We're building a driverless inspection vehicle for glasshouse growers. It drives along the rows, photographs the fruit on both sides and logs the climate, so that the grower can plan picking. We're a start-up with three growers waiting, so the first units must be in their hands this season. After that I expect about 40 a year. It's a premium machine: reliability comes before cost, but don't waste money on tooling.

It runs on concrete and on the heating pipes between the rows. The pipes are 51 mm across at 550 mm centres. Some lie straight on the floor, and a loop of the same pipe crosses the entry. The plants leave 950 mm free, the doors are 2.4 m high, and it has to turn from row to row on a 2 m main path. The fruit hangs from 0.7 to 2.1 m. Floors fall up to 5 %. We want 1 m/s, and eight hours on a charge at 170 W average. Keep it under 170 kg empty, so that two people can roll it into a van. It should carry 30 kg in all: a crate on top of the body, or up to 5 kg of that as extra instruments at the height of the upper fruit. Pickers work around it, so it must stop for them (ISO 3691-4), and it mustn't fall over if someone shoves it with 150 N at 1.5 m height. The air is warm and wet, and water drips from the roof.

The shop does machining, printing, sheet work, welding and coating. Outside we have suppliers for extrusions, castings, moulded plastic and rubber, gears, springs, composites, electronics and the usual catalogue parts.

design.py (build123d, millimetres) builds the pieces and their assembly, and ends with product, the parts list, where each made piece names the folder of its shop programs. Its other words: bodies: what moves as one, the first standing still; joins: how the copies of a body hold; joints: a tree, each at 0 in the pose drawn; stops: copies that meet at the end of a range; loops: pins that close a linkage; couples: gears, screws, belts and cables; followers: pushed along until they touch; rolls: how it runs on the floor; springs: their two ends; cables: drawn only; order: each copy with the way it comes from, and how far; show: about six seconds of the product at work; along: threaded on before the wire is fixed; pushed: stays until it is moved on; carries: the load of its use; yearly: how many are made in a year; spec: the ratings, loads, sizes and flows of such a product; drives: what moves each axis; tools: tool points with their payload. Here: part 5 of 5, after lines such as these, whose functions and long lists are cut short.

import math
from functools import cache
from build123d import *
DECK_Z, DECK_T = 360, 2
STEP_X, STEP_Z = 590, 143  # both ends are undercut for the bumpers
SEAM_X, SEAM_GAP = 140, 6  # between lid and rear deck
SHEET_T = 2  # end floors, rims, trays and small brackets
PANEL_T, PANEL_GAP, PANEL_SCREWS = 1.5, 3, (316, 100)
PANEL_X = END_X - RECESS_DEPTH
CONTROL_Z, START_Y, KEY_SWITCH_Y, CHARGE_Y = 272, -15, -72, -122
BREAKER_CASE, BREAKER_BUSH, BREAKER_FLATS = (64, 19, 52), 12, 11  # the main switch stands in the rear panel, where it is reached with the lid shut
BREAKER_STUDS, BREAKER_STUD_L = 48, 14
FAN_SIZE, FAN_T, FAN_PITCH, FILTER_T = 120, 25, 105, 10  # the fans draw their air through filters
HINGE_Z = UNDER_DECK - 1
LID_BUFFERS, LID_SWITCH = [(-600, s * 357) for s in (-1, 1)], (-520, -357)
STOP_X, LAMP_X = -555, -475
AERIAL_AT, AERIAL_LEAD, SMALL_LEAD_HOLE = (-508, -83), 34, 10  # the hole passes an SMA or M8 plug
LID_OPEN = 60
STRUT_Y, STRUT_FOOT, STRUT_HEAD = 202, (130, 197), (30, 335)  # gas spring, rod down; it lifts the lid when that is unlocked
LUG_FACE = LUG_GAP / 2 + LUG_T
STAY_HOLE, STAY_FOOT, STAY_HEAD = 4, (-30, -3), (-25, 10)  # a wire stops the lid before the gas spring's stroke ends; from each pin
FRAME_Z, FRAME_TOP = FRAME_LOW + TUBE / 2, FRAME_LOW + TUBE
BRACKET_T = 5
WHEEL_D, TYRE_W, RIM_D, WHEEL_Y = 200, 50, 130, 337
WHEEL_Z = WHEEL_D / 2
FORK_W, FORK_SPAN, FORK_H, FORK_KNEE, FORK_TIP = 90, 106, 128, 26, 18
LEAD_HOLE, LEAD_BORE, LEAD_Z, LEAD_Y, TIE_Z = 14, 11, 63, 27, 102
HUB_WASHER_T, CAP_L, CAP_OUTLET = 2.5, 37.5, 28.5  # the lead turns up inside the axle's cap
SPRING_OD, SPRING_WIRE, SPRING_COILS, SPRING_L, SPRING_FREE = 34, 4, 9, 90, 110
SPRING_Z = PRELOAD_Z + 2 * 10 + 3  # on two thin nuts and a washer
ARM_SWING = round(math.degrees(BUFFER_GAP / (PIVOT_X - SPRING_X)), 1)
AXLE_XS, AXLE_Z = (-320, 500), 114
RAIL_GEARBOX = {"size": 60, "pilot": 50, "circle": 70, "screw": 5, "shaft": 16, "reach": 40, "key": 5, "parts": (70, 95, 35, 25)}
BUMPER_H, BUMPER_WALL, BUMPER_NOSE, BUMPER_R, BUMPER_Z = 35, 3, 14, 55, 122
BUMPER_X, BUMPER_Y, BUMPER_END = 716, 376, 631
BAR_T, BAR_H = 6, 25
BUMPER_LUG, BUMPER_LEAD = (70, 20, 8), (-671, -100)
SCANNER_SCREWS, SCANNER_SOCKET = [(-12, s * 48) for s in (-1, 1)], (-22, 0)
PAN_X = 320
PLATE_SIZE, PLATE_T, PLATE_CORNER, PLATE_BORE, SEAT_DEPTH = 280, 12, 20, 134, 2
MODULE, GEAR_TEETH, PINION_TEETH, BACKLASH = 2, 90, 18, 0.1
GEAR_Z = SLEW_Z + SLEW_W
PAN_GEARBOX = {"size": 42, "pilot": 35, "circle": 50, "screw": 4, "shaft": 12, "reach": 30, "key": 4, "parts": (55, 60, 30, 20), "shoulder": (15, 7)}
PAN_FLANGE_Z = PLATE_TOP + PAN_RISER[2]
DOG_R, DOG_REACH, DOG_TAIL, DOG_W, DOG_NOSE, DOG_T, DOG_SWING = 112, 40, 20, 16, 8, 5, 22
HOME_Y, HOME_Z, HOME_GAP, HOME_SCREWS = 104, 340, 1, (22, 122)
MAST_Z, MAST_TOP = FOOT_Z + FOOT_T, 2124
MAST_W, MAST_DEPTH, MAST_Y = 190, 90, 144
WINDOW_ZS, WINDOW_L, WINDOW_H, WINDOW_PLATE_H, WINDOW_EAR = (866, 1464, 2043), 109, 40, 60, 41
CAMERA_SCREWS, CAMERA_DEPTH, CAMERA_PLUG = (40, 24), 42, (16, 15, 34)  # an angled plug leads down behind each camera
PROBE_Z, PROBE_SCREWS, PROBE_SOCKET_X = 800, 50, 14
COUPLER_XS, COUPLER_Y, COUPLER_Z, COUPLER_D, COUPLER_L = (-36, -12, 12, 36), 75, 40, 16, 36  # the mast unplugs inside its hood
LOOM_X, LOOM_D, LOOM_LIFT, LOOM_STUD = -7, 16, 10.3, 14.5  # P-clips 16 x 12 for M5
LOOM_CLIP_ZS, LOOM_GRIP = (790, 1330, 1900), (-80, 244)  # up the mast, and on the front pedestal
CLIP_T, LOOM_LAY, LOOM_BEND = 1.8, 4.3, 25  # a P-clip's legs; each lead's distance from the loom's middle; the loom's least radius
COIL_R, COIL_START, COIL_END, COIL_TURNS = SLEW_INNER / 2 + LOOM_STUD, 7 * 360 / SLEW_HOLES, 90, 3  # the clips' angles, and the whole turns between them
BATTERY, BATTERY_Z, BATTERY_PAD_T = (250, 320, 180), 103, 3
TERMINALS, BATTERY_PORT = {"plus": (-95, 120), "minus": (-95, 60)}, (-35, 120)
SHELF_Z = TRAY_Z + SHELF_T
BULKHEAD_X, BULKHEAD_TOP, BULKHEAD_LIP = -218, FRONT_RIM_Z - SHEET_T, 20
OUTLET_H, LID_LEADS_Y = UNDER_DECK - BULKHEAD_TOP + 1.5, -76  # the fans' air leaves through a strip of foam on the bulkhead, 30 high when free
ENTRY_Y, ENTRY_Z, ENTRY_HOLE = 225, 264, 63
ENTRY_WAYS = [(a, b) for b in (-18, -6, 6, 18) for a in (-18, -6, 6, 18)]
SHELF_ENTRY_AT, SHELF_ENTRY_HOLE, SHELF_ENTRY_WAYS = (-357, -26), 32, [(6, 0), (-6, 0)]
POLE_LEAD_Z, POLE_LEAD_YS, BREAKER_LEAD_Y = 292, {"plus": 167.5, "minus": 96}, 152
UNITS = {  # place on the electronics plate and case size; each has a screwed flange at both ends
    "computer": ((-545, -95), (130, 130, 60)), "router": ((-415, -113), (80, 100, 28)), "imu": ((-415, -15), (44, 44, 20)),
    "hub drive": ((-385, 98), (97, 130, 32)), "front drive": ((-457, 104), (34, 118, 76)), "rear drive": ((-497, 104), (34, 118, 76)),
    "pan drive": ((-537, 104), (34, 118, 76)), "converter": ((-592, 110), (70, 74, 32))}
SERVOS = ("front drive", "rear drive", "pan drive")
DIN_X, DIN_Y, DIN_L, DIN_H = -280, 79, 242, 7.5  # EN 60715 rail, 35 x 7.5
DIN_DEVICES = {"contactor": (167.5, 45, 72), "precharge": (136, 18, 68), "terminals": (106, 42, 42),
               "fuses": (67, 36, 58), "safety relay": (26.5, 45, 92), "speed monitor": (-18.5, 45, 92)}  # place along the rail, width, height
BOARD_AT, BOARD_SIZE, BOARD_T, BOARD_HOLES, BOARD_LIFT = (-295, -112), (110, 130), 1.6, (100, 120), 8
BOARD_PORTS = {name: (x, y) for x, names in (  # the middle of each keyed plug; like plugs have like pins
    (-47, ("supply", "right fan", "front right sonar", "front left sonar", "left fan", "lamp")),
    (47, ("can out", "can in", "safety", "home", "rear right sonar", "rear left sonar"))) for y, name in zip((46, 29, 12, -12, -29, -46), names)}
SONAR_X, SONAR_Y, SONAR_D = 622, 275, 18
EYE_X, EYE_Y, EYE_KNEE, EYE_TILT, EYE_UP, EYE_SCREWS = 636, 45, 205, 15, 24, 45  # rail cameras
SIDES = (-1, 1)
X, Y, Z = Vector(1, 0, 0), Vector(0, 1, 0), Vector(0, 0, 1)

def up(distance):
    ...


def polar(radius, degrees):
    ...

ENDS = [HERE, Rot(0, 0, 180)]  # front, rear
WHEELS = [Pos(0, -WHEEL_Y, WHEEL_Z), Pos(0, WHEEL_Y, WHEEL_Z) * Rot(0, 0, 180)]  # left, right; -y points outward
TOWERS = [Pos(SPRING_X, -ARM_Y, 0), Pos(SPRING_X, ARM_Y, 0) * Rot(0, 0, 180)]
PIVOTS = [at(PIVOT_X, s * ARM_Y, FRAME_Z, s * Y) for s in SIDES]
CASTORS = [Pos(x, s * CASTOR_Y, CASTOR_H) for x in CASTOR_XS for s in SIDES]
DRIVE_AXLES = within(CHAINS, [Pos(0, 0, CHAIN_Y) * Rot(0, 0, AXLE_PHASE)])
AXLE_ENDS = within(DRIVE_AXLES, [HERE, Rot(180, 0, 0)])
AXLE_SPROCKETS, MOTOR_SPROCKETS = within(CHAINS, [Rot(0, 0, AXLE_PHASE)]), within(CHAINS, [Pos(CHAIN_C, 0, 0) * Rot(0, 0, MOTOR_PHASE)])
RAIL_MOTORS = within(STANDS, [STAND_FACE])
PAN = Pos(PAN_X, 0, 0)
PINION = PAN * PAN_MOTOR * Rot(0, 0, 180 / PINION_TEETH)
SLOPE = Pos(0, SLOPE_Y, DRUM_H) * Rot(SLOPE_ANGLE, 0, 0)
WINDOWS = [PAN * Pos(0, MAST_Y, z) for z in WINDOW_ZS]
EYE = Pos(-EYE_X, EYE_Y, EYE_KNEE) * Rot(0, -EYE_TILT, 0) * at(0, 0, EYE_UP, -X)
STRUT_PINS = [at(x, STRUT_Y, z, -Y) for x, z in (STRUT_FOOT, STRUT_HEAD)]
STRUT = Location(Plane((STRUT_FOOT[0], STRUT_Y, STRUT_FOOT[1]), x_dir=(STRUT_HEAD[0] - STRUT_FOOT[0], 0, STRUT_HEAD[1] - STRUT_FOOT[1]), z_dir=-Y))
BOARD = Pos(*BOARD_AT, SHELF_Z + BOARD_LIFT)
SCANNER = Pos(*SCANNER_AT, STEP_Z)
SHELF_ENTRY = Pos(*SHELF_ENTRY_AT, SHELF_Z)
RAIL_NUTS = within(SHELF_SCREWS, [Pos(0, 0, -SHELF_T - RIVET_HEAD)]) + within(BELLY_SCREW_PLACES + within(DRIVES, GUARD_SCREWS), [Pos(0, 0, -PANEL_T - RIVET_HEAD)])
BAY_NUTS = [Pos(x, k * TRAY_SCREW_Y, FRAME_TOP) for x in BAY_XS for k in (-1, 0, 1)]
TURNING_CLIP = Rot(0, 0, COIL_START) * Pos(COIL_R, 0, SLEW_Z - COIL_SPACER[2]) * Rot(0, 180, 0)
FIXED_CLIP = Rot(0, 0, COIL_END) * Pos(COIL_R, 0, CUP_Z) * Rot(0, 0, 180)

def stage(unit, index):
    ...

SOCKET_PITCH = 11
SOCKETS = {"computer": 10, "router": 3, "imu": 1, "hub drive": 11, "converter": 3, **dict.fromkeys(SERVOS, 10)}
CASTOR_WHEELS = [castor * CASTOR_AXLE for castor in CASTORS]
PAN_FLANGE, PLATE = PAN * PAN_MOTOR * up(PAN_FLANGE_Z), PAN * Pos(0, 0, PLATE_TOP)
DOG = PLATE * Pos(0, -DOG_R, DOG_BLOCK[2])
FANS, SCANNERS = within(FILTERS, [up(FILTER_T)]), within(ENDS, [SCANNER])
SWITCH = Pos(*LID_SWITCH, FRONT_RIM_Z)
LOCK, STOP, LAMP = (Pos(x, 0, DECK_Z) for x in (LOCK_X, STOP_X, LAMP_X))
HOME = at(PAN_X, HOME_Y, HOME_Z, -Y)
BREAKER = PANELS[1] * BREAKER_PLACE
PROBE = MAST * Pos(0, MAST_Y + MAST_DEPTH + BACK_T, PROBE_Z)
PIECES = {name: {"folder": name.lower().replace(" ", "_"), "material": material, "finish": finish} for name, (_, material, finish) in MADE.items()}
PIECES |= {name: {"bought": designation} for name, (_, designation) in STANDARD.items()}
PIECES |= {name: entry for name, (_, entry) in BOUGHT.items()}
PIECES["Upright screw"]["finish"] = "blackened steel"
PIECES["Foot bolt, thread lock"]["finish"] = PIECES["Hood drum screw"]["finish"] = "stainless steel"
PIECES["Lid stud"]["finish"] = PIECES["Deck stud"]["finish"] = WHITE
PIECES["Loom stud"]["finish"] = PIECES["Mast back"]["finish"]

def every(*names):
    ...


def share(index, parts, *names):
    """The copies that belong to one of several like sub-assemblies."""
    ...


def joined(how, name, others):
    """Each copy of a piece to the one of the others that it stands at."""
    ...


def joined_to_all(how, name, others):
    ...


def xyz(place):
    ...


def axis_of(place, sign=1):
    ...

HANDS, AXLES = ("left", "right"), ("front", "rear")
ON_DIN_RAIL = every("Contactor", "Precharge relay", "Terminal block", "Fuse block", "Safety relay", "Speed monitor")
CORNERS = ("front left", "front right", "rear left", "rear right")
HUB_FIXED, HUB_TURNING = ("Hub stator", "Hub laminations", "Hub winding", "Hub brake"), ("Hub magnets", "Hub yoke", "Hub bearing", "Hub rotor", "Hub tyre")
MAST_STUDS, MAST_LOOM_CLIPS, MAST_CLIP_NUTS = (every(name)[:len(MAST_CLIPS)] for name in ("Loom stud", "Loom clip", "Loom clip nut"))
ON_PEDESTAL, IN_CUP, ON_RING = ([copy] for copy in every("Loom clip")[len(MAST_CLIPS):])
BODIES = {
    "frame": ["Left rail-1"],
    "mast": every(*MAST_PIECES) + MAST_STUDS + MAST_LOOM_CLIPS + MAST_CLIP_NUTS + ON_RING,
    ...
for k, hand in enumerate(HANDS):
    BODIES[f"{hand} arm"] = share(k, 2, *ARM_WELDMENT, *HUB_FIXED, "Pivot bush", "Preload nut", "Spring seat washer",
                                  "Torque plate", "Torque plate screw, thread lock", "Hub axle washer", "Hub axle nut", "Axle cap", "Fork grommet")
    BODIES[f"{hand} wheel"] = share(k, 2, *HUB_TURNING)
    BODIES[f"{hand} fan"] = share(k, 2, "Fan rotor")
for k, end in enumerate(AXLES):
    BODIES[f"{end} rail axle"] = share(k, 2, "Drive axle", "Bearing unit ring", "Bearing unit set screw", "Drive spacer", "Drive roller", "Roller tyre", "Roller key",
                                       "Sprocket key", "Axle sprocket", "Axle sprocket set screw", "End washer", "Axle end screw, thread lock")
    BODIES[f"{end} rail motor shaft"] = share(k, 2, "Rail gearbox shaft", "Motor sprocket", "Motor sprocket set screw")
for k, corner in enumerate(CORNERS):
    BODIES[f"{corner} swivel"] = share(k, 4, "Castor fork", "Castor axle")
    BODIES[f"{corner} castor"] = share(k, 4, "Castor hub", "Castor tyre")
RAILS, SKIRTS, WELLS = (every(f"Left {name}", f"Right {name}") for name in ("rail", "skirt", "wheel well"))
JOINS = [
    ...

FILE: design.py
    *([copy, "Mast foot-1", "weld"] for copy in every("Loom collar", "Plug plate", "Hood drum", "Front hood cheek", "Rear hood cheek")),
    *([copy, "Hood drum-1", "weld"] for copy in every("Drum ledge", "Front hood cheek", "Rear hood cheek")),
    *(join for name in ("Clinch nut", "Slope nut") for join in joined("press", name, every("Front hood cheek", "Rear hood cheek"))),
    *joined("press", "Ledge nut", every("Drum ledge")), *([copy, "Loom cup wall-1", "weld"] for copy in every("Loom cup floor", "Loom cup lug")),
    *([copy, "Lid top-1", "weld"] for copy in every("Lid rim", "Lid rib", "Lid side rib", "Lid lug")),
    *joined_to_all("weld", "Lid rib", every("Lid side rib")), *joined("weld", "Lid lug", every("Lid rib")[-1:]),
    *joined("press", "Lid stud", every("Lid top")), *joined("press", "Deck stud", every("Rear deck")),
    ["Deck gasket-1", "Rear rim-1", "glue"], ["Aerial-1", "Lid top-1", "glue"], ["Lid magnet-1", "Lid top-1", "glue"],
    ["Lid seal-1", "Front rim-1", "glue"], ["Outlet filter-1", "Bulkhead-1", "glue"], ["Plate gasket-1", "Left rail-1", "glue"],
    *joined("glue", "Pane tape", every("Front panel", "Rear panel")), *joined("glue", "Window pane", every("Pane tape")),
    ["Battery pad-1", "Battery tray-1", "glue"], *joined("glue", "Strap pad", every("Battery strap")),
    ["Stop button contacts-1", "Stop button body-1", "snap"], ["Key fob-1", "Power key-1", "linked"],
    *([copy, "DIN rail-1", "snap"] for copy in ON_DIN_RAIL)]


def hinge(name, on, moves, place, axis, **more):
    return {"name": name, "type": "hinge", "on": on, "moves": moves, "at": xyz(place), "axis": xyz(axis), **more}


STRUT_WAY = Plane(STRUT).x_dir
JOINTS = [
    hinge("pan", "frame", "mast", PAN * up(GEAR_Z), Z, range=[-180, 180]),
    hinge("pan pinion", "frame", "pan pinion", PINION * up(PAN_FLANGE_Z), Z),
    hinge("stop dog", "frame", "stop dog", DOG, Z, range=[-DOG_SWING, DOG_SWING]),
    # the wire stay that ends the lid's range is among the cables, and not among the stops
    hinge("lid", "frame", "lid", Pos(SEAM_X, 0, HINGE_Z), Y, range=[0, LID_OPEN], after={"lock": -90}, holds_by=["Gas spring rod-1", "Gas spring tube-1"]),
    hinge("lock", "lid", "lock", LOCK, Z, range=[-90, 0], holds_by=["Lock plug-1", "Lock body-1"]),
    # the stop button latches down and is twisted to let go; only its stroke is listed
    {"name": "stop button", "type": "slide", "on": "lid", "moves": "stop button", "at": xyz(STOP), "axis": xyz(Z), "range": [-4, 0],
     "holds_by": ["Stop button head-1", "Stop button body-1"]},
    hinge("gas spring foot", "frame", "gas spring rod", STRUT, Y),
    {"name": "gas spring", "type": "slide", "on": "gas spring rod", "moves": "gas spring tube", "at": xyz(STRUT), "axis": xyz(STRUT_WAY)}]
for k, hand in enumerate(HANDS):
    JOINTS += [hinge(f"{hand} arm", "frame", f"{hand} arm", PIVOTS[k], Y, range=[-ARM_SWING, ARM_SWING]),
               hinge(f"{hand} wheel", f"{hand} arm", f"{hand} wheel", WHEELS[k], Y),
               hinge(f"{hand} fan", "frame", f"{hand} fan", FANS[k], X)]
for k, end in enumerate(AXLES):
    JOINTS += [hinge(f"{end} rail axle", "frame", f"{end} rail axle", DRIVE_AXLES[k], Y),
               hinge(f"{end} rail motor shaft", "frame", f"{end} rail motor shaft", RAIL_MOTORS[k], Y)]
for k, corner in enumerate(CORNERS):
    JOINTS += [hinge(f"{corner} swivel", "frame", f"{corner} swivel", CASTORS[k], Z),
               hinge(f"{corner} castor", f"{corner} swivel", f"{corner} castor", CASTOR_WHEELS[k], Y)]

STOPS = [{"joint": "lid", "at": 0, "between": ["Lid top-1", "Lid buffer-1"]},
         {"joint": "stop dog", "at": DOG_SWING, "between": ["Stop dog-1", "Stop pin-2"]},
         {"joint": "stop dog", "at": -DOG_SWING, "between": ["Stop dog-1", "Stop pin-1"]}]
for k, hand in enumerate(HANDS):
    STOPS += [{"joint": f"{hand} arm", "at": ARM_SWING, "between": share(k, 2, "Spring post", "Bump buffer")},
              {"joint": f"{hand} arm", "at": -ARM_SWING, "between": share(k, 2, "Swing arm", "Droop buffer")}]


# ---------------------------------------------------------------- order of assembly

def put(copies, way, travel, **more):
    return {"put": every(copies) if isinstance(copies, str) else copies, "from": xyz(way), "travel": travel, **more}


def first(copies):
    return {"put": every(copies) if isinstance(copies, str) else copies}


def along(copies, *moves, **more):
    return {"put": every(copies) if isinstance(copies, str) else copies, "path": [xyz(move) for move in moves], **more}


def each(name, places, travel, sign=1):
    """Every copy comes along its own place's z."""
    return [put([copy], axis_of(place, sign), travel) for copy, place in zip(every(name), places)]


def sided(name, travel, way=Y):
    """The first half of the copies comes from the left, or the front, the second from the other side."""
    return [put(share(k, 2, name), way * s, travel) for k, s in enumerate(SIDES)]


def group(name, steps, way, travel):
    return [{"group": name, "steps": steps}, put([f"@{name}"], way, travel)]


def clinched(name, sheet, nuts, way, travel):
    """A sheet that gets its nuts and studs under the press before it is welded in; nuts: the copies by the side that they come from."""
    return group(name, [first([sheet]), *(put(copies, side, 15) for side, copies in nuts.items())], way, travel)


def wheel_unit(k):
    def own(*names):
        return share(k, 2, *names)

    out = Y * SIDES[k]
    bushes, nuts, preload = own("Pivot bush"), own("Hub axle nut"), own("Preload nut")
    return [put(own("Bump buffer"), -Z, 30), *group(f"{HANDS[k]} wheel unit", [
        first(own("Swing arm")), put(own("Pivot boss"), out, 60), put(own("Spring post"), Z, 20), put(own("Fork inner leg"), out, 20), put(own("Wheel fork"), Z, 20),
        put(own("Fork cheek")[:1], X * SIDES[k], 20), put(own("Fork cheek")[1:], -X * SIDES[k], 20),
        put(own("Fork grommet")[:1], out, 15), put(own("Fork grommet")[1:], Z, 15), put(bushes[:1], out, 20), put(bushes[1:], -out, 20), put(own(*HUB_FIXED, *HUB_TURNING), -Z, 150),
        put(own("Torque plate"), -out, 30), put(own("Torque plate screw, thread lock"), -out, 20), put(own("Hub axle washer"), out, 30),
        put(nuts[:1], out, 30), put(nuts[1:], -out, 30), put(own("Axle cap"), out, 30),
        put(preload[:1], Z, 90), put(preload[1:], Z, 90), put(own("Spring seat washer"), Z, 70), put(own("Wheel spring"), Z, 70)], -Z, 260),
        put(own("Pivot pin"), out, 70), put(own("Pivot clip"), -X, 20),
        *group(f"{HANDS[k]} droop stop", [first(own("Droop stop")), put(own("Droop buffer"), Z, 20)], -Z, 60), put(own("Droop stop screw, thread lock"), -out, 20)]


def rail_drive(k):
    """Motor and axle are each built on the bench and lifted in; the chain is then closed and tensioned from below."""
    def own(*names):
        return share(k, 2, *names)

    def axle_end(i):
        def near(*names):
            return share(2 * k + i, 4, *names)

        out = Y * SIDES[i]
        return [put(near("Bearing unit housing", "Bearing unit ring"), out, 140), put(near("Bearing unit set screw"), X, 12), put(near("Drive spacer"), out, 110),
                put(near("Roller key"), key_way[i], 12),
                *group(f"{CORNERS[2 * k + i]} roller", [first(near("Drive roller")), {"put": near("Roller tyre"), "in_place": "poured"}], out, 100),
                put(near("End washer"), out, 15), put(near("Axle end screw, thread lock"), out, 25)]

    key_way = [Plane(end).x_dir for end in AXLE_ENDS]
    return [*group(f"{AXLES[k]} rail motor", [
        first(own("Motor stand")), put(own(*gearmotor_parts("Rail")), -Y, 45), put(own("Rail gearbox screw"), Y, 20), put(own("Motor sprocket"), Y, 40),
        put(own("Motor sprocket set screw"), Plane(MOTOR_SPROCKETS[k]).x_dir, 12)], -Z, 180), put(own("Stand washer"), -Z, 10), put(own("Stand bolt"), -Z, 20),
        {"group": f"{AXLES[k]} tensioner", "steps": [first(own("Tension screw")), put(own("Tension lock nut"), -X, 30)]}, along([f"@{AXLES[k]} tensioner"], X * 25, Z * -170),
        *group(f"{AXLES[k]} rail axle", [first(own("Drive axle")), put(own("Sprocket key"), key_way[0], 12), put(own("Axle sprocket"), Y, 210),
                                         put(own("Axle sprocket set screw"), key_way[0], 15), *axle_end(0), *axle_end(1)], -Z, 220),
        *(along(share(2 * k + i, 4, "Bearing unit bolt"), Y * s * -24, Z * -110) for i, s in enumerate(SIDES)),
        {"put": own("Chain"), "in_place": "opened"}, put(own("Chain guard"), -Z, 140), put(own("Guard screw"), -Z, 20)]

def window(k):
    def own(*names):
        return share(k, 3, *names)

    screws = own("Window plate screw, thread lock")
    return [put(own("Slot nut")[i::2], Z, MAST_TOP - WINDOW_ZS[k] + 80) for i in (0, 1)] + [
        put(own("Window plate"), -Y, 70), put(screws[:2], X, 12), put(screws[2:], -X, 12),
        put(own("Crop camera", "Camera window"), Y, 100), put(own("Crop camera screw, thread lock"), -Z, 15)]


def body_end(k, end):
    def own(*names):
        return share(k, 2, *names)

    out, eye = X * SIDES[k], ENDS[k] * EYE
    return [{"group": f"{end} rail camera", "steps": [first(own("Rail camera bracket")), put(own("Camera bracket nut"), Z, 10),
                                                      put(own("Rail camera"), axis_of(eye), 20), put(own("Rail camera screw"), axis_of(eye, -1), 10)]},
            along([f"@{end} rail camera"], Z * 50, out * -25, Z * 180), put(own("Camera bracket screw"), -Z, 12),
            *group(f"{end} bumper", [first(own("Bumper")), put(own("Bumper lug"), -out, 20), put(own("Safety edge"), out, 110)], out, 120),
            put(own("Bumper screw, thread lock"), -out, 12), put(own("Scanner body", "Scanner hood"), -Z, 50), put(own("Scanner screw"), -Z, 12)]


def gearmotor_parts(name):
    return [f"{name} {part}" for part in ("gearbox", "gearbox shaft", "motor", "brake", "encoder")]


UNDER_SLOPE = -Plane(SLOPE).z_dir
ORDER = [
    first("Left rail"), put(every("Cross member", "Bay member"), Y, 30), put("Right rail", Y, 30), put("Outrigger", Z, 60),
    put("Castor post", -Z, 30), put("Castor pad", -Z, 30), *(put(every("Drive hanger")[k::2], Y * s, 30) for k, s in enumerate(SIDES)),
    put("Motor seat", Z, 30), put("Tension lug", -Z, 40),
    put("Clevis", -X, 30), *sided("Spring tower", 30),
    *clinched("front pedestal", "Pedestal-1", {-Z: share(0, 2, "Pedestal nut"), X: every("Loom stud")[-1:]}, Z, 30),
    *clinched("rear pedestal", "Pedestal-2", {-Z: share(1, 2, "Pedestal nut")}, Z, 30), put("Strut post", Z, 30),
    *(step for k, end in enumerate(AXLES) for step in clinched(f"{end} floor", f"End floor-{k + 1}", {Z: share(k, 2, "Floor nut")}, -Z, 60)),
    put("Left skirt", -Y, 400), put("Right skirt", Y, 400), put("Arch liner", -Z, 200), put("Arch liner leg", -Z, 200),
    put("Vent plate", X, 30), put(WELLS, Z, 220), put("Bulkhead", Z, 180),
    *clinched("front tray", "Recess tray-1", {X: share(0, 2, "Tray nut")}, X, 30), *clinched("rear tray", "Recess tray-2", {-X: share(1, 2, "Tray nut")}, -X, 30),
    put("Front rim", Z, 40), *clinched("rear rim", "Rear rim-1", {-Z: every("Rim nut")}, Z, 40), put("Bumper bracket", -Z, 40),
    *each("Rivet nut", RAIL_NUTS + BAY_NUTS, 20), put(every("Cable entry", "Bulkhead grommet"), X, 20), put(every("Small grommet")[:2], Z, 12),

    *(put(share(k, 4, "Castor plate", "Castor fork", "Castor axle", "Castor hub", "Castor tyre"), -Z, 40) for k in range(4)),
    *(along(every("Castor bolt, thread lock")[k::2], Z * -30, Y * s * 30) for k, s in enumerate(SIDES)),
    *wheel_unit(0), *wheel_unit(1),
    *rail_drive(0), *rail_drive(1),

    *group("turntable", [
        first("Bearing plate"), put(every("Slewing outer ring", "Slewing inner ring"), Z, 20), put("Outer ring screw", Z, 30),
        put("Pan riser", Z, 10), *group("pan drive", [first("Pan motor flange"), put(every(*gearmotor_parts("Pan")), -Z, 40), put("Pan gearbox screw", Z, 20),
                                                      put("Pan pinion", Z, 30), put("Pinion washer", Z, 10), put("Pinion screw, thread lock", Z, 15)], Z, 200),
        put("Pan flange washer", -Z, 10), put("Pan flange screw", -Z, 45), put("Pan gear", Z, 40), put("Striker screw", Z, 20),
        *group("hard stop", [first("Dog block"), put(every("Stop pin", "Dog pivot"), Z, 25), put("Stop dog", Z, 15), put("Dog cap", Z, 15)], Z, 60), put("Dog block screw", -Z, 30),
        *group("home switch", [first("Home bracket"), put("Home sensor", -Y, 30), put(["Home sensor nut-1"], -Y, 30), put(["Home sensor nut-2"], Y, 25)], Z, 60),
        put("Home bracket screw", Z, 15),
        put("Turning clip spacer", -Z, 15), put(ON_RING, -Z, 15), put("Turning clip screw, thread lock", -Z, 25),
        *group("loom cup", [first("Loom cup floor"), put("Loom cup wall", Z, 20), put("Loom cup lug", Z, 20),
                            put("Fixed clip screw", -Z, 15), put(IN_CUP, Z, 15), put(every("Loom clip nut")[-1:], Z, 15)], -Z, 40),
        put("Loom cup screw, thread lock", -Z, 15)], Z, 220),
    put("Bearing plate screw", Z, 25), put("Deck jack nut", Z, 10), put("Deck jack", Z, 25),
    put(ON_PEDESTAL, -X, 15), put(every("Loom clip nut")[-2:-1], -X, 15),

    along("Vent grille", X * 50, Z * 200), *(along(share(k, 2, "Filter frame", "Filter mat"), X * 50, Z * 200) for k in (0, 1)),
    *(along(share(k, 2, "Fan frame", "Fan rotor"), X * 35, Z * 200) for k in (0, 1)),
    along(every("Fan screw")[::2], X * 40.5, Z * 25, X * 15, Z * 180), along(every("Fan screw")[1::2], X * 55, Z * 80),
    put("Ultrasonic sensor", -Z, 50), put("Ultrasonic sensor nut", Z, 50),
    *body_end(0, "front"), *body_end(1, "rear"),

    put("Plate gasket", Z, 200), *group("electronics", [
        first("Electronics plate"), put("Plate cable entry", Z, 15), put(every("Computer", "Router", "Inertial unit", "Hub drive", "Servo drive", "Converter", "DIN rail", "Standoff"), Z, 20),
        put(every("Unit screw", "DIN rail screw"), Z, 15), *(put([copy], Z, 20) for copy in ON_DIN_RAIL),
        put("IO board", Z, 20), put("Board screw", Z, 10)], Z, 200), put("Electronics plate screw", Z, 15),
    put("Battery tray", Z, 280), put("Battery tray screw", Z, 15), put("Battery pad", Z, 280), put("Battery", Z, 280), 
    *group("strap", [first("Battery strap"), put("Strap pad", -Z, 10)], Z, 200), put("Battery strap screw", Z, 15),

    put("Lid buffer", Z, 15), *(along([copy], Z * -15, Y * s * -40, Z * 60) for copy, s in zip(every("Lid buffer nut"), SIDES)),
    *group("lid switch", [first("Lid switch"), put(["Lid switch nut-1"], Z, 15)], Z, 35), along(["Lid switch nut-2"], Z * -32, Y * 40, Z * 80),
    put(every("Lid seal", "Outlet filter"), Z, 30),
    *group("lid", [
        first("Lid top"), put("Lid stud", Z, 15), put("Lid rim", -Z, 25), put("Lid side rib", -Z, 25), put("Lid rib", -Z, 25), put("Lid lug", -Z, 30), put("Lid magnet", -Z, 10),
        put(every("Lock body", "Lock plug", "Lock keys"), Z, 30), put("Lock nut", -Z, 30),
        put(every("Stop button body", "Stop button head"), Z, 20), put(every("Lamp base", "Lamp lens", "Lamp buzzer"), Z, 20),
        put("Lid operator nut", -Z, 35), put("Stop button contacts", -Z, 20), put("Aerial", Z, 10), put(["Small grommet-3"], Z, 12),
        *(put(share(k, 2, "Hinge lid leaf", "Hinge body leaf"), -Z, 20) for k in (0, 1)), put("Hinge nut", -Z, 15),
        put(every("Gas spring tube", "Gas spring rod"), -Z, 30), put(["Strut pin-2"], -Y, 20), put(["Strut clip-2"], -X, 12)], Z, 90),
    put("Hinge screw", Z, 12),
    # the gas spring's lower pin and the lock's cam are fitted with the lid open; their ways are given with it shut
    along(["Strut pin-1"], Y * -25, Z * 75, X * 100, Z * 120), along(["Strut clip-1"], X * 12, Z * 75, X * 88, Z * 120),
    *(along(name, Z * -65, X * -100) for name in ("Lock cam", "Lock cam washer", "Lock cam screw")),
    *group("front panel", [first("Front panel"), put(["Pane tape-1"], -X, 10), put(["Window pane-1"], -X, 10),
                           put(every("Key switch", "Power key", "Key fob"), -X, 45), put(every("Start button", "Charge socket"), -X, 45), put("Panel operator nut", X, 45)], -X, 60),
    *group("rear panel", [first("Rear panel"), put(["Pane tape-2"], X, 10), put(["Window pane-2"], X, 10), put("Main breaker", -X, 30), put("Breaker nut", X, 30)], X, 80),
    *sided("Panel screw", 20, X),
    put("Deck gasket", Z, 15), put("Deck spacer", Z, 10), *group("rear deck", [first("Rear deck"), put("Deck stud", Z, 18)], Z, 30), put("Deck nut", -Z, 15),
    put("Belly tray", -Z, 60), put("Belly tray screw", -Z, 15),
    *group("disc", [first("Turntable disc"), put("V-ring seal", -Z, 15)], Z, 20), put("Inner ring screw", Z, 70),

    *group("mast", [
        first("Mast foot"), put(every("Loom collar", "Plug plate"), Z, 20), put("Hood drum", Z, 20), *clinched("ledge", "Drum ledge-1", {-Z: every("Ledge nut")}, Z, 20),
        *clinched("front cheek", "Front hood cheek-1", {-Y: ["Clinch nut-1"], UNDER_SLOPE: share(0, 2, "Slope nut")}, -X, 30),
        *clinched("rear cheek", "Rear hood cheek-1", {-Y: ["Clinch nut-2"], UNDER_SLOPE: share(1, 2, "Slope nut")}, X, 30),
        put("Mast coupler", Y, 25), put("Coupler nut", -Y, 20), put(every("Front upright", "Rear upright"), Y, 30), put("Upright screw", -Z, 30), *window(0), *window(1), *window(2),
        *group("mast back", [first("Mast back"), put(MAST_STUDS, Y, 15), put("Climate probe", Y, 15), put("Probe screw", -Y, 12)], Y, 20),
        put("Mast back screw, thread lock", Y, 12), put("Tie bolt", Y, 105), put(MAST_LOOM_CLIPS, -Y, 100), put(MAST_CLIP_NUTS, -Y, 15),
        put("Mast cap", Z, 40), put("Mast cap screw, thread lock", Z, 20)], Z, 40),
    put("Foot bolt, thread lock", Z, 25), put("Hood cover", Z - Y, 60), put("Hood slope screw", axis_of(SLOPE), 12), put("Hood drum screw", Z, 12)]


# ---------------------------------------------------------------- harness; only the hub leads, the aerial's lead and the mast's loom show

# The sleeve round the mast's loom, and the ties that hold the leads to the rails, are not drawn
RED, DARK, GREY, ORANGE = "red rubber", "black rubber", "grey rubber", "orange rubber"


def cable(d, finish, *way):
    """way: the corners, each on the body named last; they are rounded to 3.5 diameters."""
    body, corners = "frame", []
    for item in way:
        if isinstance(item, str):
            body = item
        else:
            corners.append((body, Vector(xyz(item))))
    runs = [b - a for (_, a), (_, b) in zip(corners, corners[1:])]
    through = [[corners[0][0], xyz(corners[0][1]), xyz(runs[0].normalized())]]
    for k, ((body, corner), a, b) in enumerate(zip(corners[1:], runs, runs[1:])):
        room = min(a.length * (0.95 if k == 0 else 0.49), b.length * (0.95 if k == len(runs) - 2 else 0.49))
        reach = min(max(3.5 * d * math.tan(math.radians(a.get_angle(b)) / 2), 4), room)
        through += [[body, xyz(corner - a.normalized() * reach), xyz(a.normalized())], [body, xyz(corner + b.normalized() * reach), xyz(b.normalized())]]
    return {"d": d, "finish": finish, "through": through + [[corners[-1][0], xyz(corners[-1][1]), xyz(runs[-1].normalized())]]}


def socket(name, k):
    (x, y), (length, _, height) = UNITS[name]
    return x + length / 2 - 10, y + (k - (SOCKETS[name] - 1) / 2) * SOCKET_PITCH, SHELF_Z + height


def terminal(name, side, offset=0, row=0):
    """On a shoulder of the case, in its middle or in its inner (-1) or outer (1) row."""
    y, _, height = DIN_DEVICES[name]
    return DIN_X + side * (32 + 5 * row), y + offset, SHELF_Z + DIN_H + 0.65 * height


def port(name):
    return tuple((BOARD * Pos(*BOARD_PORTS[name], BOARD_T)).position)


def down_to(end, level):
    return (*end[:2], level), end


def hop(d, finish, start, end, level):
    return cable(d, finish, *down_to(start, level)[::-1], *down_to(end, level))


def pair(d, start, end, level):
    """Plus and minus, side by side."""
    return [hop(d, finish, *((x + s * 3, y, z) for x, y, z in (start, end)), level + s * 3) for s, finish in zip(SIDES, (DARK, RED))]


def twin(name, k, side):
    """One way of a drive's twin plug: a lead arrives at side 1, and the next goes on from side -1."""
    x, y, z = socket(name, k)
    return x + 3 * side, y, z


def looped(finish, k, level):
    """From drive to drive."""
    return [hop(4, finish, twin(a, k, -1), twin(b, k, 1), level) for a, b in zip(DRIVE_UNITS, SERVOS)]


def lane(y, z, start, way, end, level):
    """Forward along a rail, past the battery, through one way of that side's cable entry, and over the electronics to a plug."""
    side = 1 if y > 0 else -1
    entry_y, entry_z = side * (ENTRY_Y + ENTRY_WAYS[way][0]), ENTRY_Z + ENTRY_WAYS[way][1]
    return ((start, y, z), (-110, y, z), (BULKHEAD_X + 35, entry_y, entry_z), (BULKHEAD_X - 25, entry_y, entry_z),
            (BULKHEAD_X - 65, entry_y - side * 25, level), *down_to(end, level))


def from_lid(y, way, end, level):
    """Back along the lid under its ribs, over the bulkhead, and in a hanging loop at the hinge."""
    over = [(BULKHEAD_X + dx, y, z) for dx, z in ((-42, 331), (-14, 346), (34, 346), (80, 331))]
    return *over, (120, y, 331), "frame", (120, y, 225), (120, y - 105, 225), *lane(y - 105, 296, 120, way, end, level)


def from_panel(d, finish, y, depth, end, level):
    return cable(d, finish, (depth - PANEL_X, y, CONTROL_Z), (-612, y, CONTROL_Z), (-585, y - 25, level), *down_to(end, level))


def hub_lead(k):
    """It passes leg and crown aslant, 8 from the tyre, and bows free over the crown to take the suspension's travel."""
    s, leg = SIDES[k], FORK_SPAN / 2 - BRACKET_T / 2
    out, inside, slant = FORK_SPAN / 2 + HUB_WASHER_T + CAP_OUTLET, TYRE_W / 2 + 11, math.tan(math.radians(25))
    way = [(out - 22, 0), (out, 0), (out, LEAD_Z - (out - leg) * slant), (inside, LEAD_Z + (leg - inside) * slant), (inside + 1, TIE_Z - 2), (LEAD_Y - 8, FORK_H + 18)]
    return cable(6, DARK, f"{HANDS[k]} arm", *((0, s * (WHEEL_Y + u), WHEEL_Z + z) for u, z in way),
                 "frame", (0, s * 265, WHEEL_Z + FORK_H + 18), (0, s * 235, 300), *lane(s * 176, 282, 0, 8, socket("hub drive", 3 + k), 306))


def loom_coil():
    """The loom's middle as (body, point, way): out from the turntable's axis, through the turning clip, and down the coil to the fixed one.
    All turns between the clips lie free and share the pan's travel; they are given on the frame"""
    top, low = ((clip * up(LOOM_LIFT)).position.Z for clip in (TURNING_CLIP, FIXED_CLIP))
    swing = (COIL_R ** 2 - LOOM_BEND ** 2) / (2 * COIL_R)  # the arc that leads into the coil
    meets = 180 + math.degrees(math.atan2(swing, LOOM_BEND))
    points = [("mast", Vector(-LOOM_BEND, -swing, top) + Vector(polar(swing, a)), Vector(polar(1, a + 90))) for a in (90, (90 + meets) / 2, meets)]
    sweep = 360 * COIL_TURNS + (COIL_END - COIL_START) % 360
    steps = math.ceil(sweep / 45)
    for k in range(steps + 1):
        angle, fall = COIL_START + sweep * k / steps, (top - low) / (math.radians(sweep) * COIL_R) * (0 < k < steps)
        points.append(("frame" if k else "mast", Vector(*polar(COIL_R, angle), top + (low - top) * k / steps), Vector(*polar(1, angle + 90), -fall).normalized()))
    return [(body, point + X * PAN_X, way) for body, point, way in points]


def mast_leads(d, start, k):
    """One lead down the mast to its coupler, and one of 3 m from there round the coil to the computer: a drag-chain lead for R45, with a USB redriver in its plug."""
    dx, dy = polar(LOOM_LAY, 90 * k)
    back, web, (grip_y, grip_z) = MAST_Y + MAST_DEPTH - LOOM_LIFT, PAN_X - PLATE_SIZE / 2 - LOOM_LIFT, LOOM_GRIP
    plug_x, plug_z = PAN_X + COUPLER_XS[-1 - k], MAST_Z + COUPLER_Z
    sweep_down = [(LOOM_X, back, start[-1][2] - 24), (LOOM_X, back, 770), (15, back - 10, 700), (30, back - 30, 635), (54, MAST_Y + 26, 588), (54, MAST_Y + 20, 530)]
    middle = loom_coil()
    top, low = middle[0][1].Z, middle[-1][1].Z
    drop = cable(d, DARK, "mast", (plug_x, COUPLER_Y - COUPLER_L / 2, plug_z), (plug_x, COUPLER_Y - COUPLER_L / 2 - 12, plug_z),
                 (PAN_X + dx, dy, plug_z), (PAN_X + dx, dy, top + LOOM_BEND))
    coil = [[body, xyz(point - Z * dx - Z.cross(way) * dy), xyz(way)] for body, point, way in middle]
    onward = [(PAN_X - 20, COIL_R, low), (web - 22, COIL_R, low), (web, grip_y + 32, grip_z), (web, grip_y - 28, grip_z)]
    home = cable(d, DARK, *((x - dy, y + dy, z - dx) for x, y, z in onward), (web - dy, -176 + dy, 240 - dx),
                 *lane(-176 + dy, 240 - dx, 100, k, socket("computer", k), 292 - dx))
    return [cable(d, DARK, "mast", *start, *((PAN_X + x + dx, y + dy, z) for x, y, z in sweep_down),
                  (plug_x, MAST_Y + 10, plug_z), (plug_x, COUPLER_Y + COUPLER_L / 2, plug_z)),
            drop | {"through": drop["through"] + coil + home["through"]}]


def camera_lead(window):
    (width, depth, length), back = CAMERA_PLUG, SHEET_T + 0.5 + CAMERA_DEPTH
    return [xyz(window * Pos(LOOM_X, back + depth / 2, width / 2 - length - drop)) for drop in (0, 11)]


def lid_stay():
    """Wire rope that hangs slack, and is taut when the lid is fully open."""
    foot, head = (pin * Pos(*hole, LUG_FACE) for pin, hole in zip(STRUT_PINS, (STAY_FOOT, STAY_HEAD)))
    return cable(2, "stainless steel", foot, foot * up(8), (-30, STRUT_Y - LUG_FACE - 8, 215), "lid", head * up(8), head)


def servo_socket(flange, gearbox, index, beyond=0):
    low, top = stage(gearbox, index)
    return flange * Pos(gearbox["size"] / 2 + 8 + beyond, 0, low + 15 if index == 1 else (low + top) / 2)


def front_rail_lead(d, finish, index, way, end):
    """Up through the electronics' plate."""
    plug, entry = servo_socket(RAIL_MOTORS[0], RAIL_GEARBOX, index).position, (SHELF_ENTRY * Pos(*SHELF_ENTRY_WAYS[way])).position
    return cable(d, finish, plug, (entry.X, plug.Y, plug.Z), (entry.X, entry.Y, FRAME_Z - 5), (entry.X, entry.Y, 308), *down_to(end, 308))


def rear_rail_lead(d, finish, index, y, way, end):
    bend = servo_socket(RAIL_MOTORS[1], RAIL_GEARBOX, index, 32 + 4 * index).position
    return cable(d, finish, servo_socket(RAIL_MOTORS[1], RAIL_GEARBOX, index), bend, (bend.X, bend.Y, 262), *lane(y, 262, bend.X, way, end, 314))


def pan_lead(d, finish, index, y, way, end):
    bend = servo_socket(PAN_FLANGE, PAN_GEARBOX, index, 14 + 6 * index).position
    return cable(d, finish, servo_socket(PAN_FLANGE, PAN_GEARBOX, index), bend, (bend.X, bend.Y, 256), *lane(y, 256, bend.X - 5, way, end, 322))


def bumper_lead(end):
    back, low, (hole, y) = BUMPER_H / 2 - BUMPER_X, BUMPER_Z - (BUMPER_H + BAR_H) / 4, BUMPER_LEAD
    return [end * Pos(x, y, z) for x, z in ((back, low), (hole, low), (hole, 162), (hole + 32, 186), (hole + 32, 300))]


def scanner_lead(end):
    return [end * SCANNER * Pos(SCANNER_SOCKET[0] + dx, SCANNER_SOCKET[1], z) for dx, z in ((0, 14), (0, 45), (18, 75), (18, 160))]


def eye_lead(end):
    return [end * EYE * Pos(38, 0, -depth) for depth in (0, 22)]


def breaker_stud(side):
    """The end of a stud, and the way that its lead leaves."""
    return [BREAKER * Pos(side * BREAKER_STUDS / 2, 0, -PANEL_T - BREAKER_CASE[2] - BREAKER_STUD_L - beyond) for beyond in (0, 36 - 6 * side)]


def battery_leads():
    """The lugs lie flat on the poles, well under the lid's ribs. Plus runs along the right side to the breaker, and back to the contactor."""
    def level(*corners):
        return [(x, y, POLE_LEAD_Z) for x, y in corners]

    (x, plus), (_, minus), rear = TERMINALS["plus"], TERMINALS["minus"], AXLE_XS[1] + 40
    lug, out = polar(11, 45)[0], BREAKER_LEAD_Y - plus
    return [cable(8, RED, *level((x + lug, plus + lug), (x + out, BREAKER_LEAD_Y), (rear - 8, BREAKER_LEAD_Y)), *breaker_stud(-1)[::-1]),
            cable(8, RED, *breaker_stud(1), *level((rear, POLE_LEAD_YS["plus"])), *down_to(terminal("contactor", 1), POLE_LEAD_Z)),
            cable(8, DARK, *level((x - 11, minus), (x - 30, minus), (BULKHEAD_X + 25, POLE_LEAD_YS["minus"])), *down_to(terminal("terminals", 1, -10), POLE_LEAD_Z))]


SONAR_TOP = STEP_Z + 45
DRIVE_UNITS = ("hub drive", *SERVOS)
# A drive's sockets: 0 motor rail, 1 and 2 CAN, 3 and 4 motor and encoder (or the two hub motors), 5 and 6 safety, 7 logic supply, 8 brake release, 9 and 10 encoder output
CABLES = [
    # motor rail
    *battery_leads(), hop(8, RED, terminal("contactor", -1), terminal("terminals", 1, 10), 284),
    *(hop(3, RED, terminal("contactor", side, -12), terminal("precharge", side, 4), 262) for side in SIDES),
    *pair(5.5, terminal("terminals", -1, -15), socket("hub drive", 0), 258), *pair(4.5, terminal("terminals", -1, -5), socket("front drive", 0), 290),
    *pair(4.5, terminal("terminals", -1, 5), socket("rear drive", 0), 296), hop(6, ORANGE, terminal("terminals", -1, 15), socket("pan drive", 0), 304),
    # control rail
    hop(5, RED, terminal("contactor", 1, 10), terminal("fuses", 1, 10), 304), hop(5, DARK, terminal("terminals", 1, 0), terminal("fuses", 1, -10), 262),
    hop(5, GREY, terminal("fuses", -1, 12), socket("converter", 0), 296), hop(4, GREY, terminal("fuses", -1, 4), port("supply"), 300),
    hop(4, GREY, terminal("fuses", -1, -4), terminal("safety relay", -1, 9, 1), 278),
    hop(4, RED, terminal("fuses", -1, 8, 1), twin("hub drive", 7, 1), 274), *looped(RED, 7, 286),
    hop(5, GREY, socket("converter", 1), socket("computer", 9), 284), hop(4, GREY, socket("converter", 2), socket("router", 2), 284),
    from_panel(5, GREY, KEY_SWITCH_Y - 3, 40, terminal("fuses", -1, -12), 300),
    *(from_panel(4.5, finish, CHARGE_Y + s * 3, 26, terminal("fuses", 1, s * 3), 310) for s, finish in zip(SIDES, (DARK, RED))),
    # brake release: from the key to every drive, and on to the safety relay
    from_panel(4, ORANGE, KEY_SWITCH_Y + 3, 40, twin("hub drive", 8, 1), 316), *looped(ORANGE, 8, 286),
    hop(3, ORANGE, twin("pan drive", 8, -1), terminal("safety relay", -1, 18, -1), 320),
    # data
    hop(5, GREY, socket("computer", 8), socket("router", 1), 270), hop(4, DARK, socket("computer", 7), socket("imu", 0), 266),
    hop(4, GREY, socket("computer", 6), terminal("safety relay", -1, -18, 1), 290), hop(4, GREY, terminal("safety relay", 1, -18, 1), port("can in"), 282),
    hop(4, GREY, port("can out"), socket("hub drive", 1), 296), *(hop(4, GREY, socket(a, 2), socket(b, 1), 282) for a, b in zip(DRIVE_UNITS, SERVOS)),
    cable(4, GREY, (*BATTERY_PORT, BATTERY_Z + BATTERY[2] + 6), (*BATTERY_PORT, 312), *lane(182, 312, BATTERY_PORT[0], 12, socket("pan drive", 2), 318)),
    # safety relay: contactor's coil, its mirror contact, precharge, its state to the IO board, and quick stop and both channels of safe torque off to the drives
    hop(4, GREY, terminal("safety relay", 1, 18, -1), terminal("contactor", 1, 18, -1), 280), hop(3, GREY, terminal("contactor", -1, 18), terminal("safety relay", -1, 12, -1), 310),
    hop(4, GREY, terminal("safety relay", 1, 12, -1), terminal("precharge", 1, -4, -1), 276), hop(4, GREY, terminal("safety relay", 1, -18, -1), port("safety"), 274),
    hop(5, GREY, terminal("safety relay", -1, 18, 1), socket("hub drive", 5), 292), *(hop(5, GREY, socket(a, 6), socket(b, 5), 286) for a, b in zip(DRIVE_UNITS, SERVOS)),
    # speed monitor: its bus and supply from the safety relay, and the encoders of both hub motors and both rail motors
    hop(4, GREY, terminal("safety relay", -1, -14, -1), terminal("speed monitor", -1, 0, -1), 278),
    *(hop(4, GREY, socket(name, k), terminal("speed monitor", -1, 12 - 8 * i, 1), 306 + 4 * i)
      for i, (name, k) in enumerate((("hub drive", 9), ("hub drive", 10), ("front drive", 9), ("rear drive", 9)))),
    # safety relay's inputs, and the lid's leads
    from_panel(4, GREY, START_Y, 36, terminal("safety relay", -1, -9, 1), 304),
    cable(4, GREY, "lid", (STOP_X + 10, -10, DECK_Z - 40), (STOP_X + 40, -10, DECK_Z - 40), (LAMP_X, LID_LEADS_Y + 6, 331),
          *from_lid(LID_LEADS_Y + 6, 12, terminal("safety relay", 1, 4), 300)),
    cable(4, DARK, "lid", (LAMP_X, 0, DECK_Z - 16), (LAMP_X, 0, 329), (LAMP_X + 60, LID_LEADS_Y, 331), *from_lid(LID_LEADS_Y, 13, port("lamp"), 296)),
    cable(3, DARK, "lid", (AERIAL_AT[0] + 11, AERIAL_AT[1], DECK_Z + 7), *((AERIAL_AT[0] + AERIAL_LEAD, AERIAL_AT[1], z) for z in (DECK_Z + 14, 331)),
          *from_lid(AERIAL_AT[1], 14, socket("router", 0), 302)),
    cable(3, DARK, SWITCH * up(-30), SWITCH * up(-50), (LID_SWITCH[0], -200, 300), *down_to(terminal("safety relay", -1, 4, -1), 300)),
    cable(3, DARK, *bumper_lead(ENDS[0]), *down_to(terminal("safety relay", -1, -6, -1), 300)),
    cable(3, DARK, *bumper_lead(ENDS[1]), (EYE_X, 170, 300), *lane(170, 272, AXLE_XS[1], 4, terminal("safety relay", 1, -10), 304)),
    # each scanner's twelve cores: supply, two safety outputs, warning output, and three pairs that choose its field
    cable(6.5, DARK, *scanner_lead(ENDS[0]), *down_to(terminal("safety relay", -1, 0, 1), 303)),
    cable(6.5, DARK, *scanner_lead(ENDS[1]), (EYE_X - 20, 184, 303), *lane(184, 290, AXLE_XS[1], 9, terminal("safety relay", 1, -3), 308)),
    # cameras, sensors and motors
    cable(4, DARK, *eye_lead(ENDS[0]), (-EYE_X + 14, EYE_Y + 38, 290), *down_to(socket("computer", 5), 290)),
    cable(4, DARK, *eye_lead(ENDS[1]), (EYE_X - 14, -EYE_Y - 38, 270), *lane(-188, 268, EYE_X - 14, 9, socket("computer", 4), 284)),
    cable(4, GREY, HOME * up(-20), (PAN_X, 180, HOME_Z), *lane(180, 272, PAN_X, 5, port("home"), 298)),
    front_rail_lead(7, ORANGE, 1, 0, socket("front drive", 3)), front_rail_lead(5, GREY, 3, 1, socket("front drive", 4)),
    rear_rail_lead(7, ORANGE, 1, 176, 0, socket("rear drive", 3)), rear_rail_lead(5, GREY, 3, 186, 1, socket("rear drive", 4)),
    pan_lead(5, ORANGE, 1, -178, 4, socket("pan drive", 3)), pan_lead(5, GREY, 3, -190, 5, socket("pan drive", 4)),
    *(lead for k, window in zip((3, 2, 0), WINDOWS) for lead in mast_leads(6, camera_lead(window), k)),
    *mast_leads(4, [xyz(PROBE * Pos(PROBE_SOCKET_X, -depth)) for depth in (10, 30)], 1), lid_stay()]
for k, (hand, s) in enumerate(zip(HANDS, SIDES)):
    CABLES += [hub_lead(k),
               cable(3, DARK, FANS[k] * Pos(-s * 50, 0, FAN_T), FANS[k] * Pos(-s * 50, 0, FAN_T + 30), (-590, s * 190, 286), *down_to(port(f"{hand} fan"), 286)),
               hop(4, GREY, (-SONAR_X, s * SONAR_Y, SONAR_TOP), port(f"front {hand} sonar"), 294),
               cable(4, GREY, (SONAR_X, s * SONAR_Y, SONAR_TOP), (SONAR_X, s * SONAR_Y, 274), *lane(s * 190, 274, SONAR_X - 60, 10, port(f"rear {hand} sonar"), 294))]

product = {
    "name": "Greenhouse autonomous inspection vehicle",
    "yearly": 40,
    "pieces": PIECES,
    "bodies": BODIES,
    "joins": JOINS,
    "joints": JOINTS,
    "stops": STOPS,
    "loops": [{"between": ["gas spring tube", "lid"], "at": [STRUT_HEAD[0], STRUT_Y, STRUT_HEAD[1]], "axis": xyz(Y)}],
    "couples": [{"follows": "pan pinion", "drive": "pan", "ratio": -GEAR_TEETH / PINION_TEETH, "between": ["Pan pinion-1", "Pan gear-1"]},
                *({"follows": f"{end} rail motor shaft", "drive": f"{end} rail axle", "between": share(k, 2, "Motor sprocket", "Axle sprocket"), "belt": f"Chain-{k + 1}"}
                  for k, end in enumerate(AXLES))],
    "followers": [{"joint": "stop dog", "between": ["Stop dog-1", "Striker screw-1"], "pushed": True}],
    "springs": [{"copy": f"Wheel spring-{k + 1}", "from": [f"{hand} arm", xyz(TOWERS[k] * up(SPRING_Z))], "to": ["frame", xyz(TOWERS[k] * up(SPRING_Z + SPRING_L))]}
                for k, hand in enumerate(HANDS)],
    "rolls": {"along": xyz(-X), "wheels": [[f"{hand} wheel", f"Hub tyre-{k + 1}"] for k, hand in enumerate(HANDS)]
                                          + [[f"{corner} castor", f"Castor tyre-{k + 1}"] for k, corner in enumerate(CORNERS)]},
    "drives": [*({"joint": f"{hand} wheel", "by": share(k, 2, "Hub stator", "Hub rotor"), "rated": 12, "peak": 30, "speed": 573, "brake": True} for k, hand in enumerate(HANDS)),
               *({"joint": f"{end} rail axle", "by": share(k, 2, "Rail motor", "Rail gearbox shaft"), "rated": 11.5, "peak": 34, "speed": 700, "brake": True}
                 for k, end in enumerate(AXLES)),
               {"joint": "pan", "by": ["Pan motor-1", "Pan gearbox shaft-1"], "rated": 13, "peak": 39, "speed": 30, "brake": True}],
    "tools": [{"on": "Window plate-3", "at": xyz(WINDOWS[2]), "payload_kg": 5}],
    # Supply: the battery, 25.6 V, 150 A for 10 s, feeds the 63 A main breaker in the rear panel by 16 mm2 leads; its minus goes to the terminal block.
    # Motor rail, 25.6 V: breaker, contactor, terminal block. It carries 30 A on concrete and 20 A on the pipes; all drives at peak, for the 2 s onto the pipes,
    #   take 126 A, which the breaker bears for 20 s. Each fuse bears its drive's peak, 1.2 times its rating, for minutes.
    #   The precharge relay bridges the contactor through 10 ohm (2.6 A) and fills the drives' 9 mF in 0.4 s; the contactor closes on less than 1 V.
    #   Hub drive (2 x 30 A peak, fuse 50 A, 6 mm2): each hub motor with its brake, Hall sensors and encoder, in one lead through the axle.
    #   Servo drives 1 and 2 (30 A peak, fuse 25 A, 4 mm2): a rail motor and its brake in the orange lead, its encoder in the grey one.
    #   Servo drive 3 (set to 6 A peak, fuse 7.5 A, 1 mm2): pan motor, brake and encoder likewise.
    # Control rail, 25.6 V, 7 A: from the contactor's input side to the fuse block, and through a 10 A fuse to the key switch. At run and at release the key feeds converter (5 A),
    #   IO board (3 A), safety relay (3 A) and the logic and brake outputs of all four drives (5 A), which so stay on CAN when the contactor is open. The relay feeds scanners and speed monitor.
    #   The charging socket (20 A) has a 25 A fuse there, and 4 mm2 leads.
    #   Brake release: at release the key's second pole feeds the drives' release inputs, which pass it by diodes straight to the five brake coils (2.5 A, 1 mm2). The safety relay reads that lead,
    #   and keeps torque off and the contactor open: the vehicle can be pushed, and the mast turned off the lid. With the battery flat or the breaker open, a charger or a 24 V pack on the charging socket feeds it.
    #   Safety relay: stop button (two contacts), both scanners, both safety edges, lid switch and start button. On a trip its instant output makes all four drives brake; 0.5 s later two more outputs
    #   take their torque off, each channel by itself, and close the five spring brakes. The contactor's coil is on a delayed output too: the stop button and the lid drop it with the torque,
    #   and no sooner, so that the battery takes the braking energy. The key drops it at once, with torque off. Unless its mirror contact has closed, nothing starts again.
    #   The speed monitor reads the encoders of both hub motors and both rail motors; two always roll, and the fastest counts. From speed and direction the relay chooses the scanners' fields:
    #   0.6 m ahead up to 1 m/s (the vehicle stops in 0.35), 0.3 m up to 0.5 m/s (0.12), and 0.1 m all round up to 0.2 m/s, which on the spot is the corners' speed. Above 1.1 m/s it trips.
    #   A short field is thus only in force at a measured low speed; the warning fields tell the computer, by CAN, to slow down before a row's end.
    #   IO board (0.7 A): lamp and buzzer, both fans, four ultrasonic sensors, home sensor and the safety relay's state; it also watches its own supply.
    # 12 V rail, 10 A, from the converter: computer and router. The computer's USB ports give 5 V to five cameras, the inertial unit and the climate probe.
    # CAN runs from the computer through the safety relay, the IO board and the four drives to the battery, which counts its charge; the aerial's lead goes to the router.
    "cables": CABLES,
    "order": ORDER,
    "carries": [{"on": ["Lid top-1"], "newtons": 300}],
    "show": [{"light": True, "move": {"roll": 700}, "seconds": 2, "steady": True},
             {"light": True, "move": {"pan": 180}, "seconds": 2},
             {"light": True, "move": {"roll": 0, **{f"{end} rail axle": 480 for end in AXLES}}, "seconds": 2, "steady": True},
             {"light": True, "move": {"pan": 0}, "seconds": 1.5}],
    "spec": {"size": [2 * BUMPER_X + BUMPER_H, 2 * (WHEEL_Y + FORK_SPAN / 2 + HUB_WASHER_T + CAP_L), MAST_TOP + 4], "grams": 130000,  # the mass is an estimate
             "volts": 25.6, "watts": 170, "run_hours": 8}}
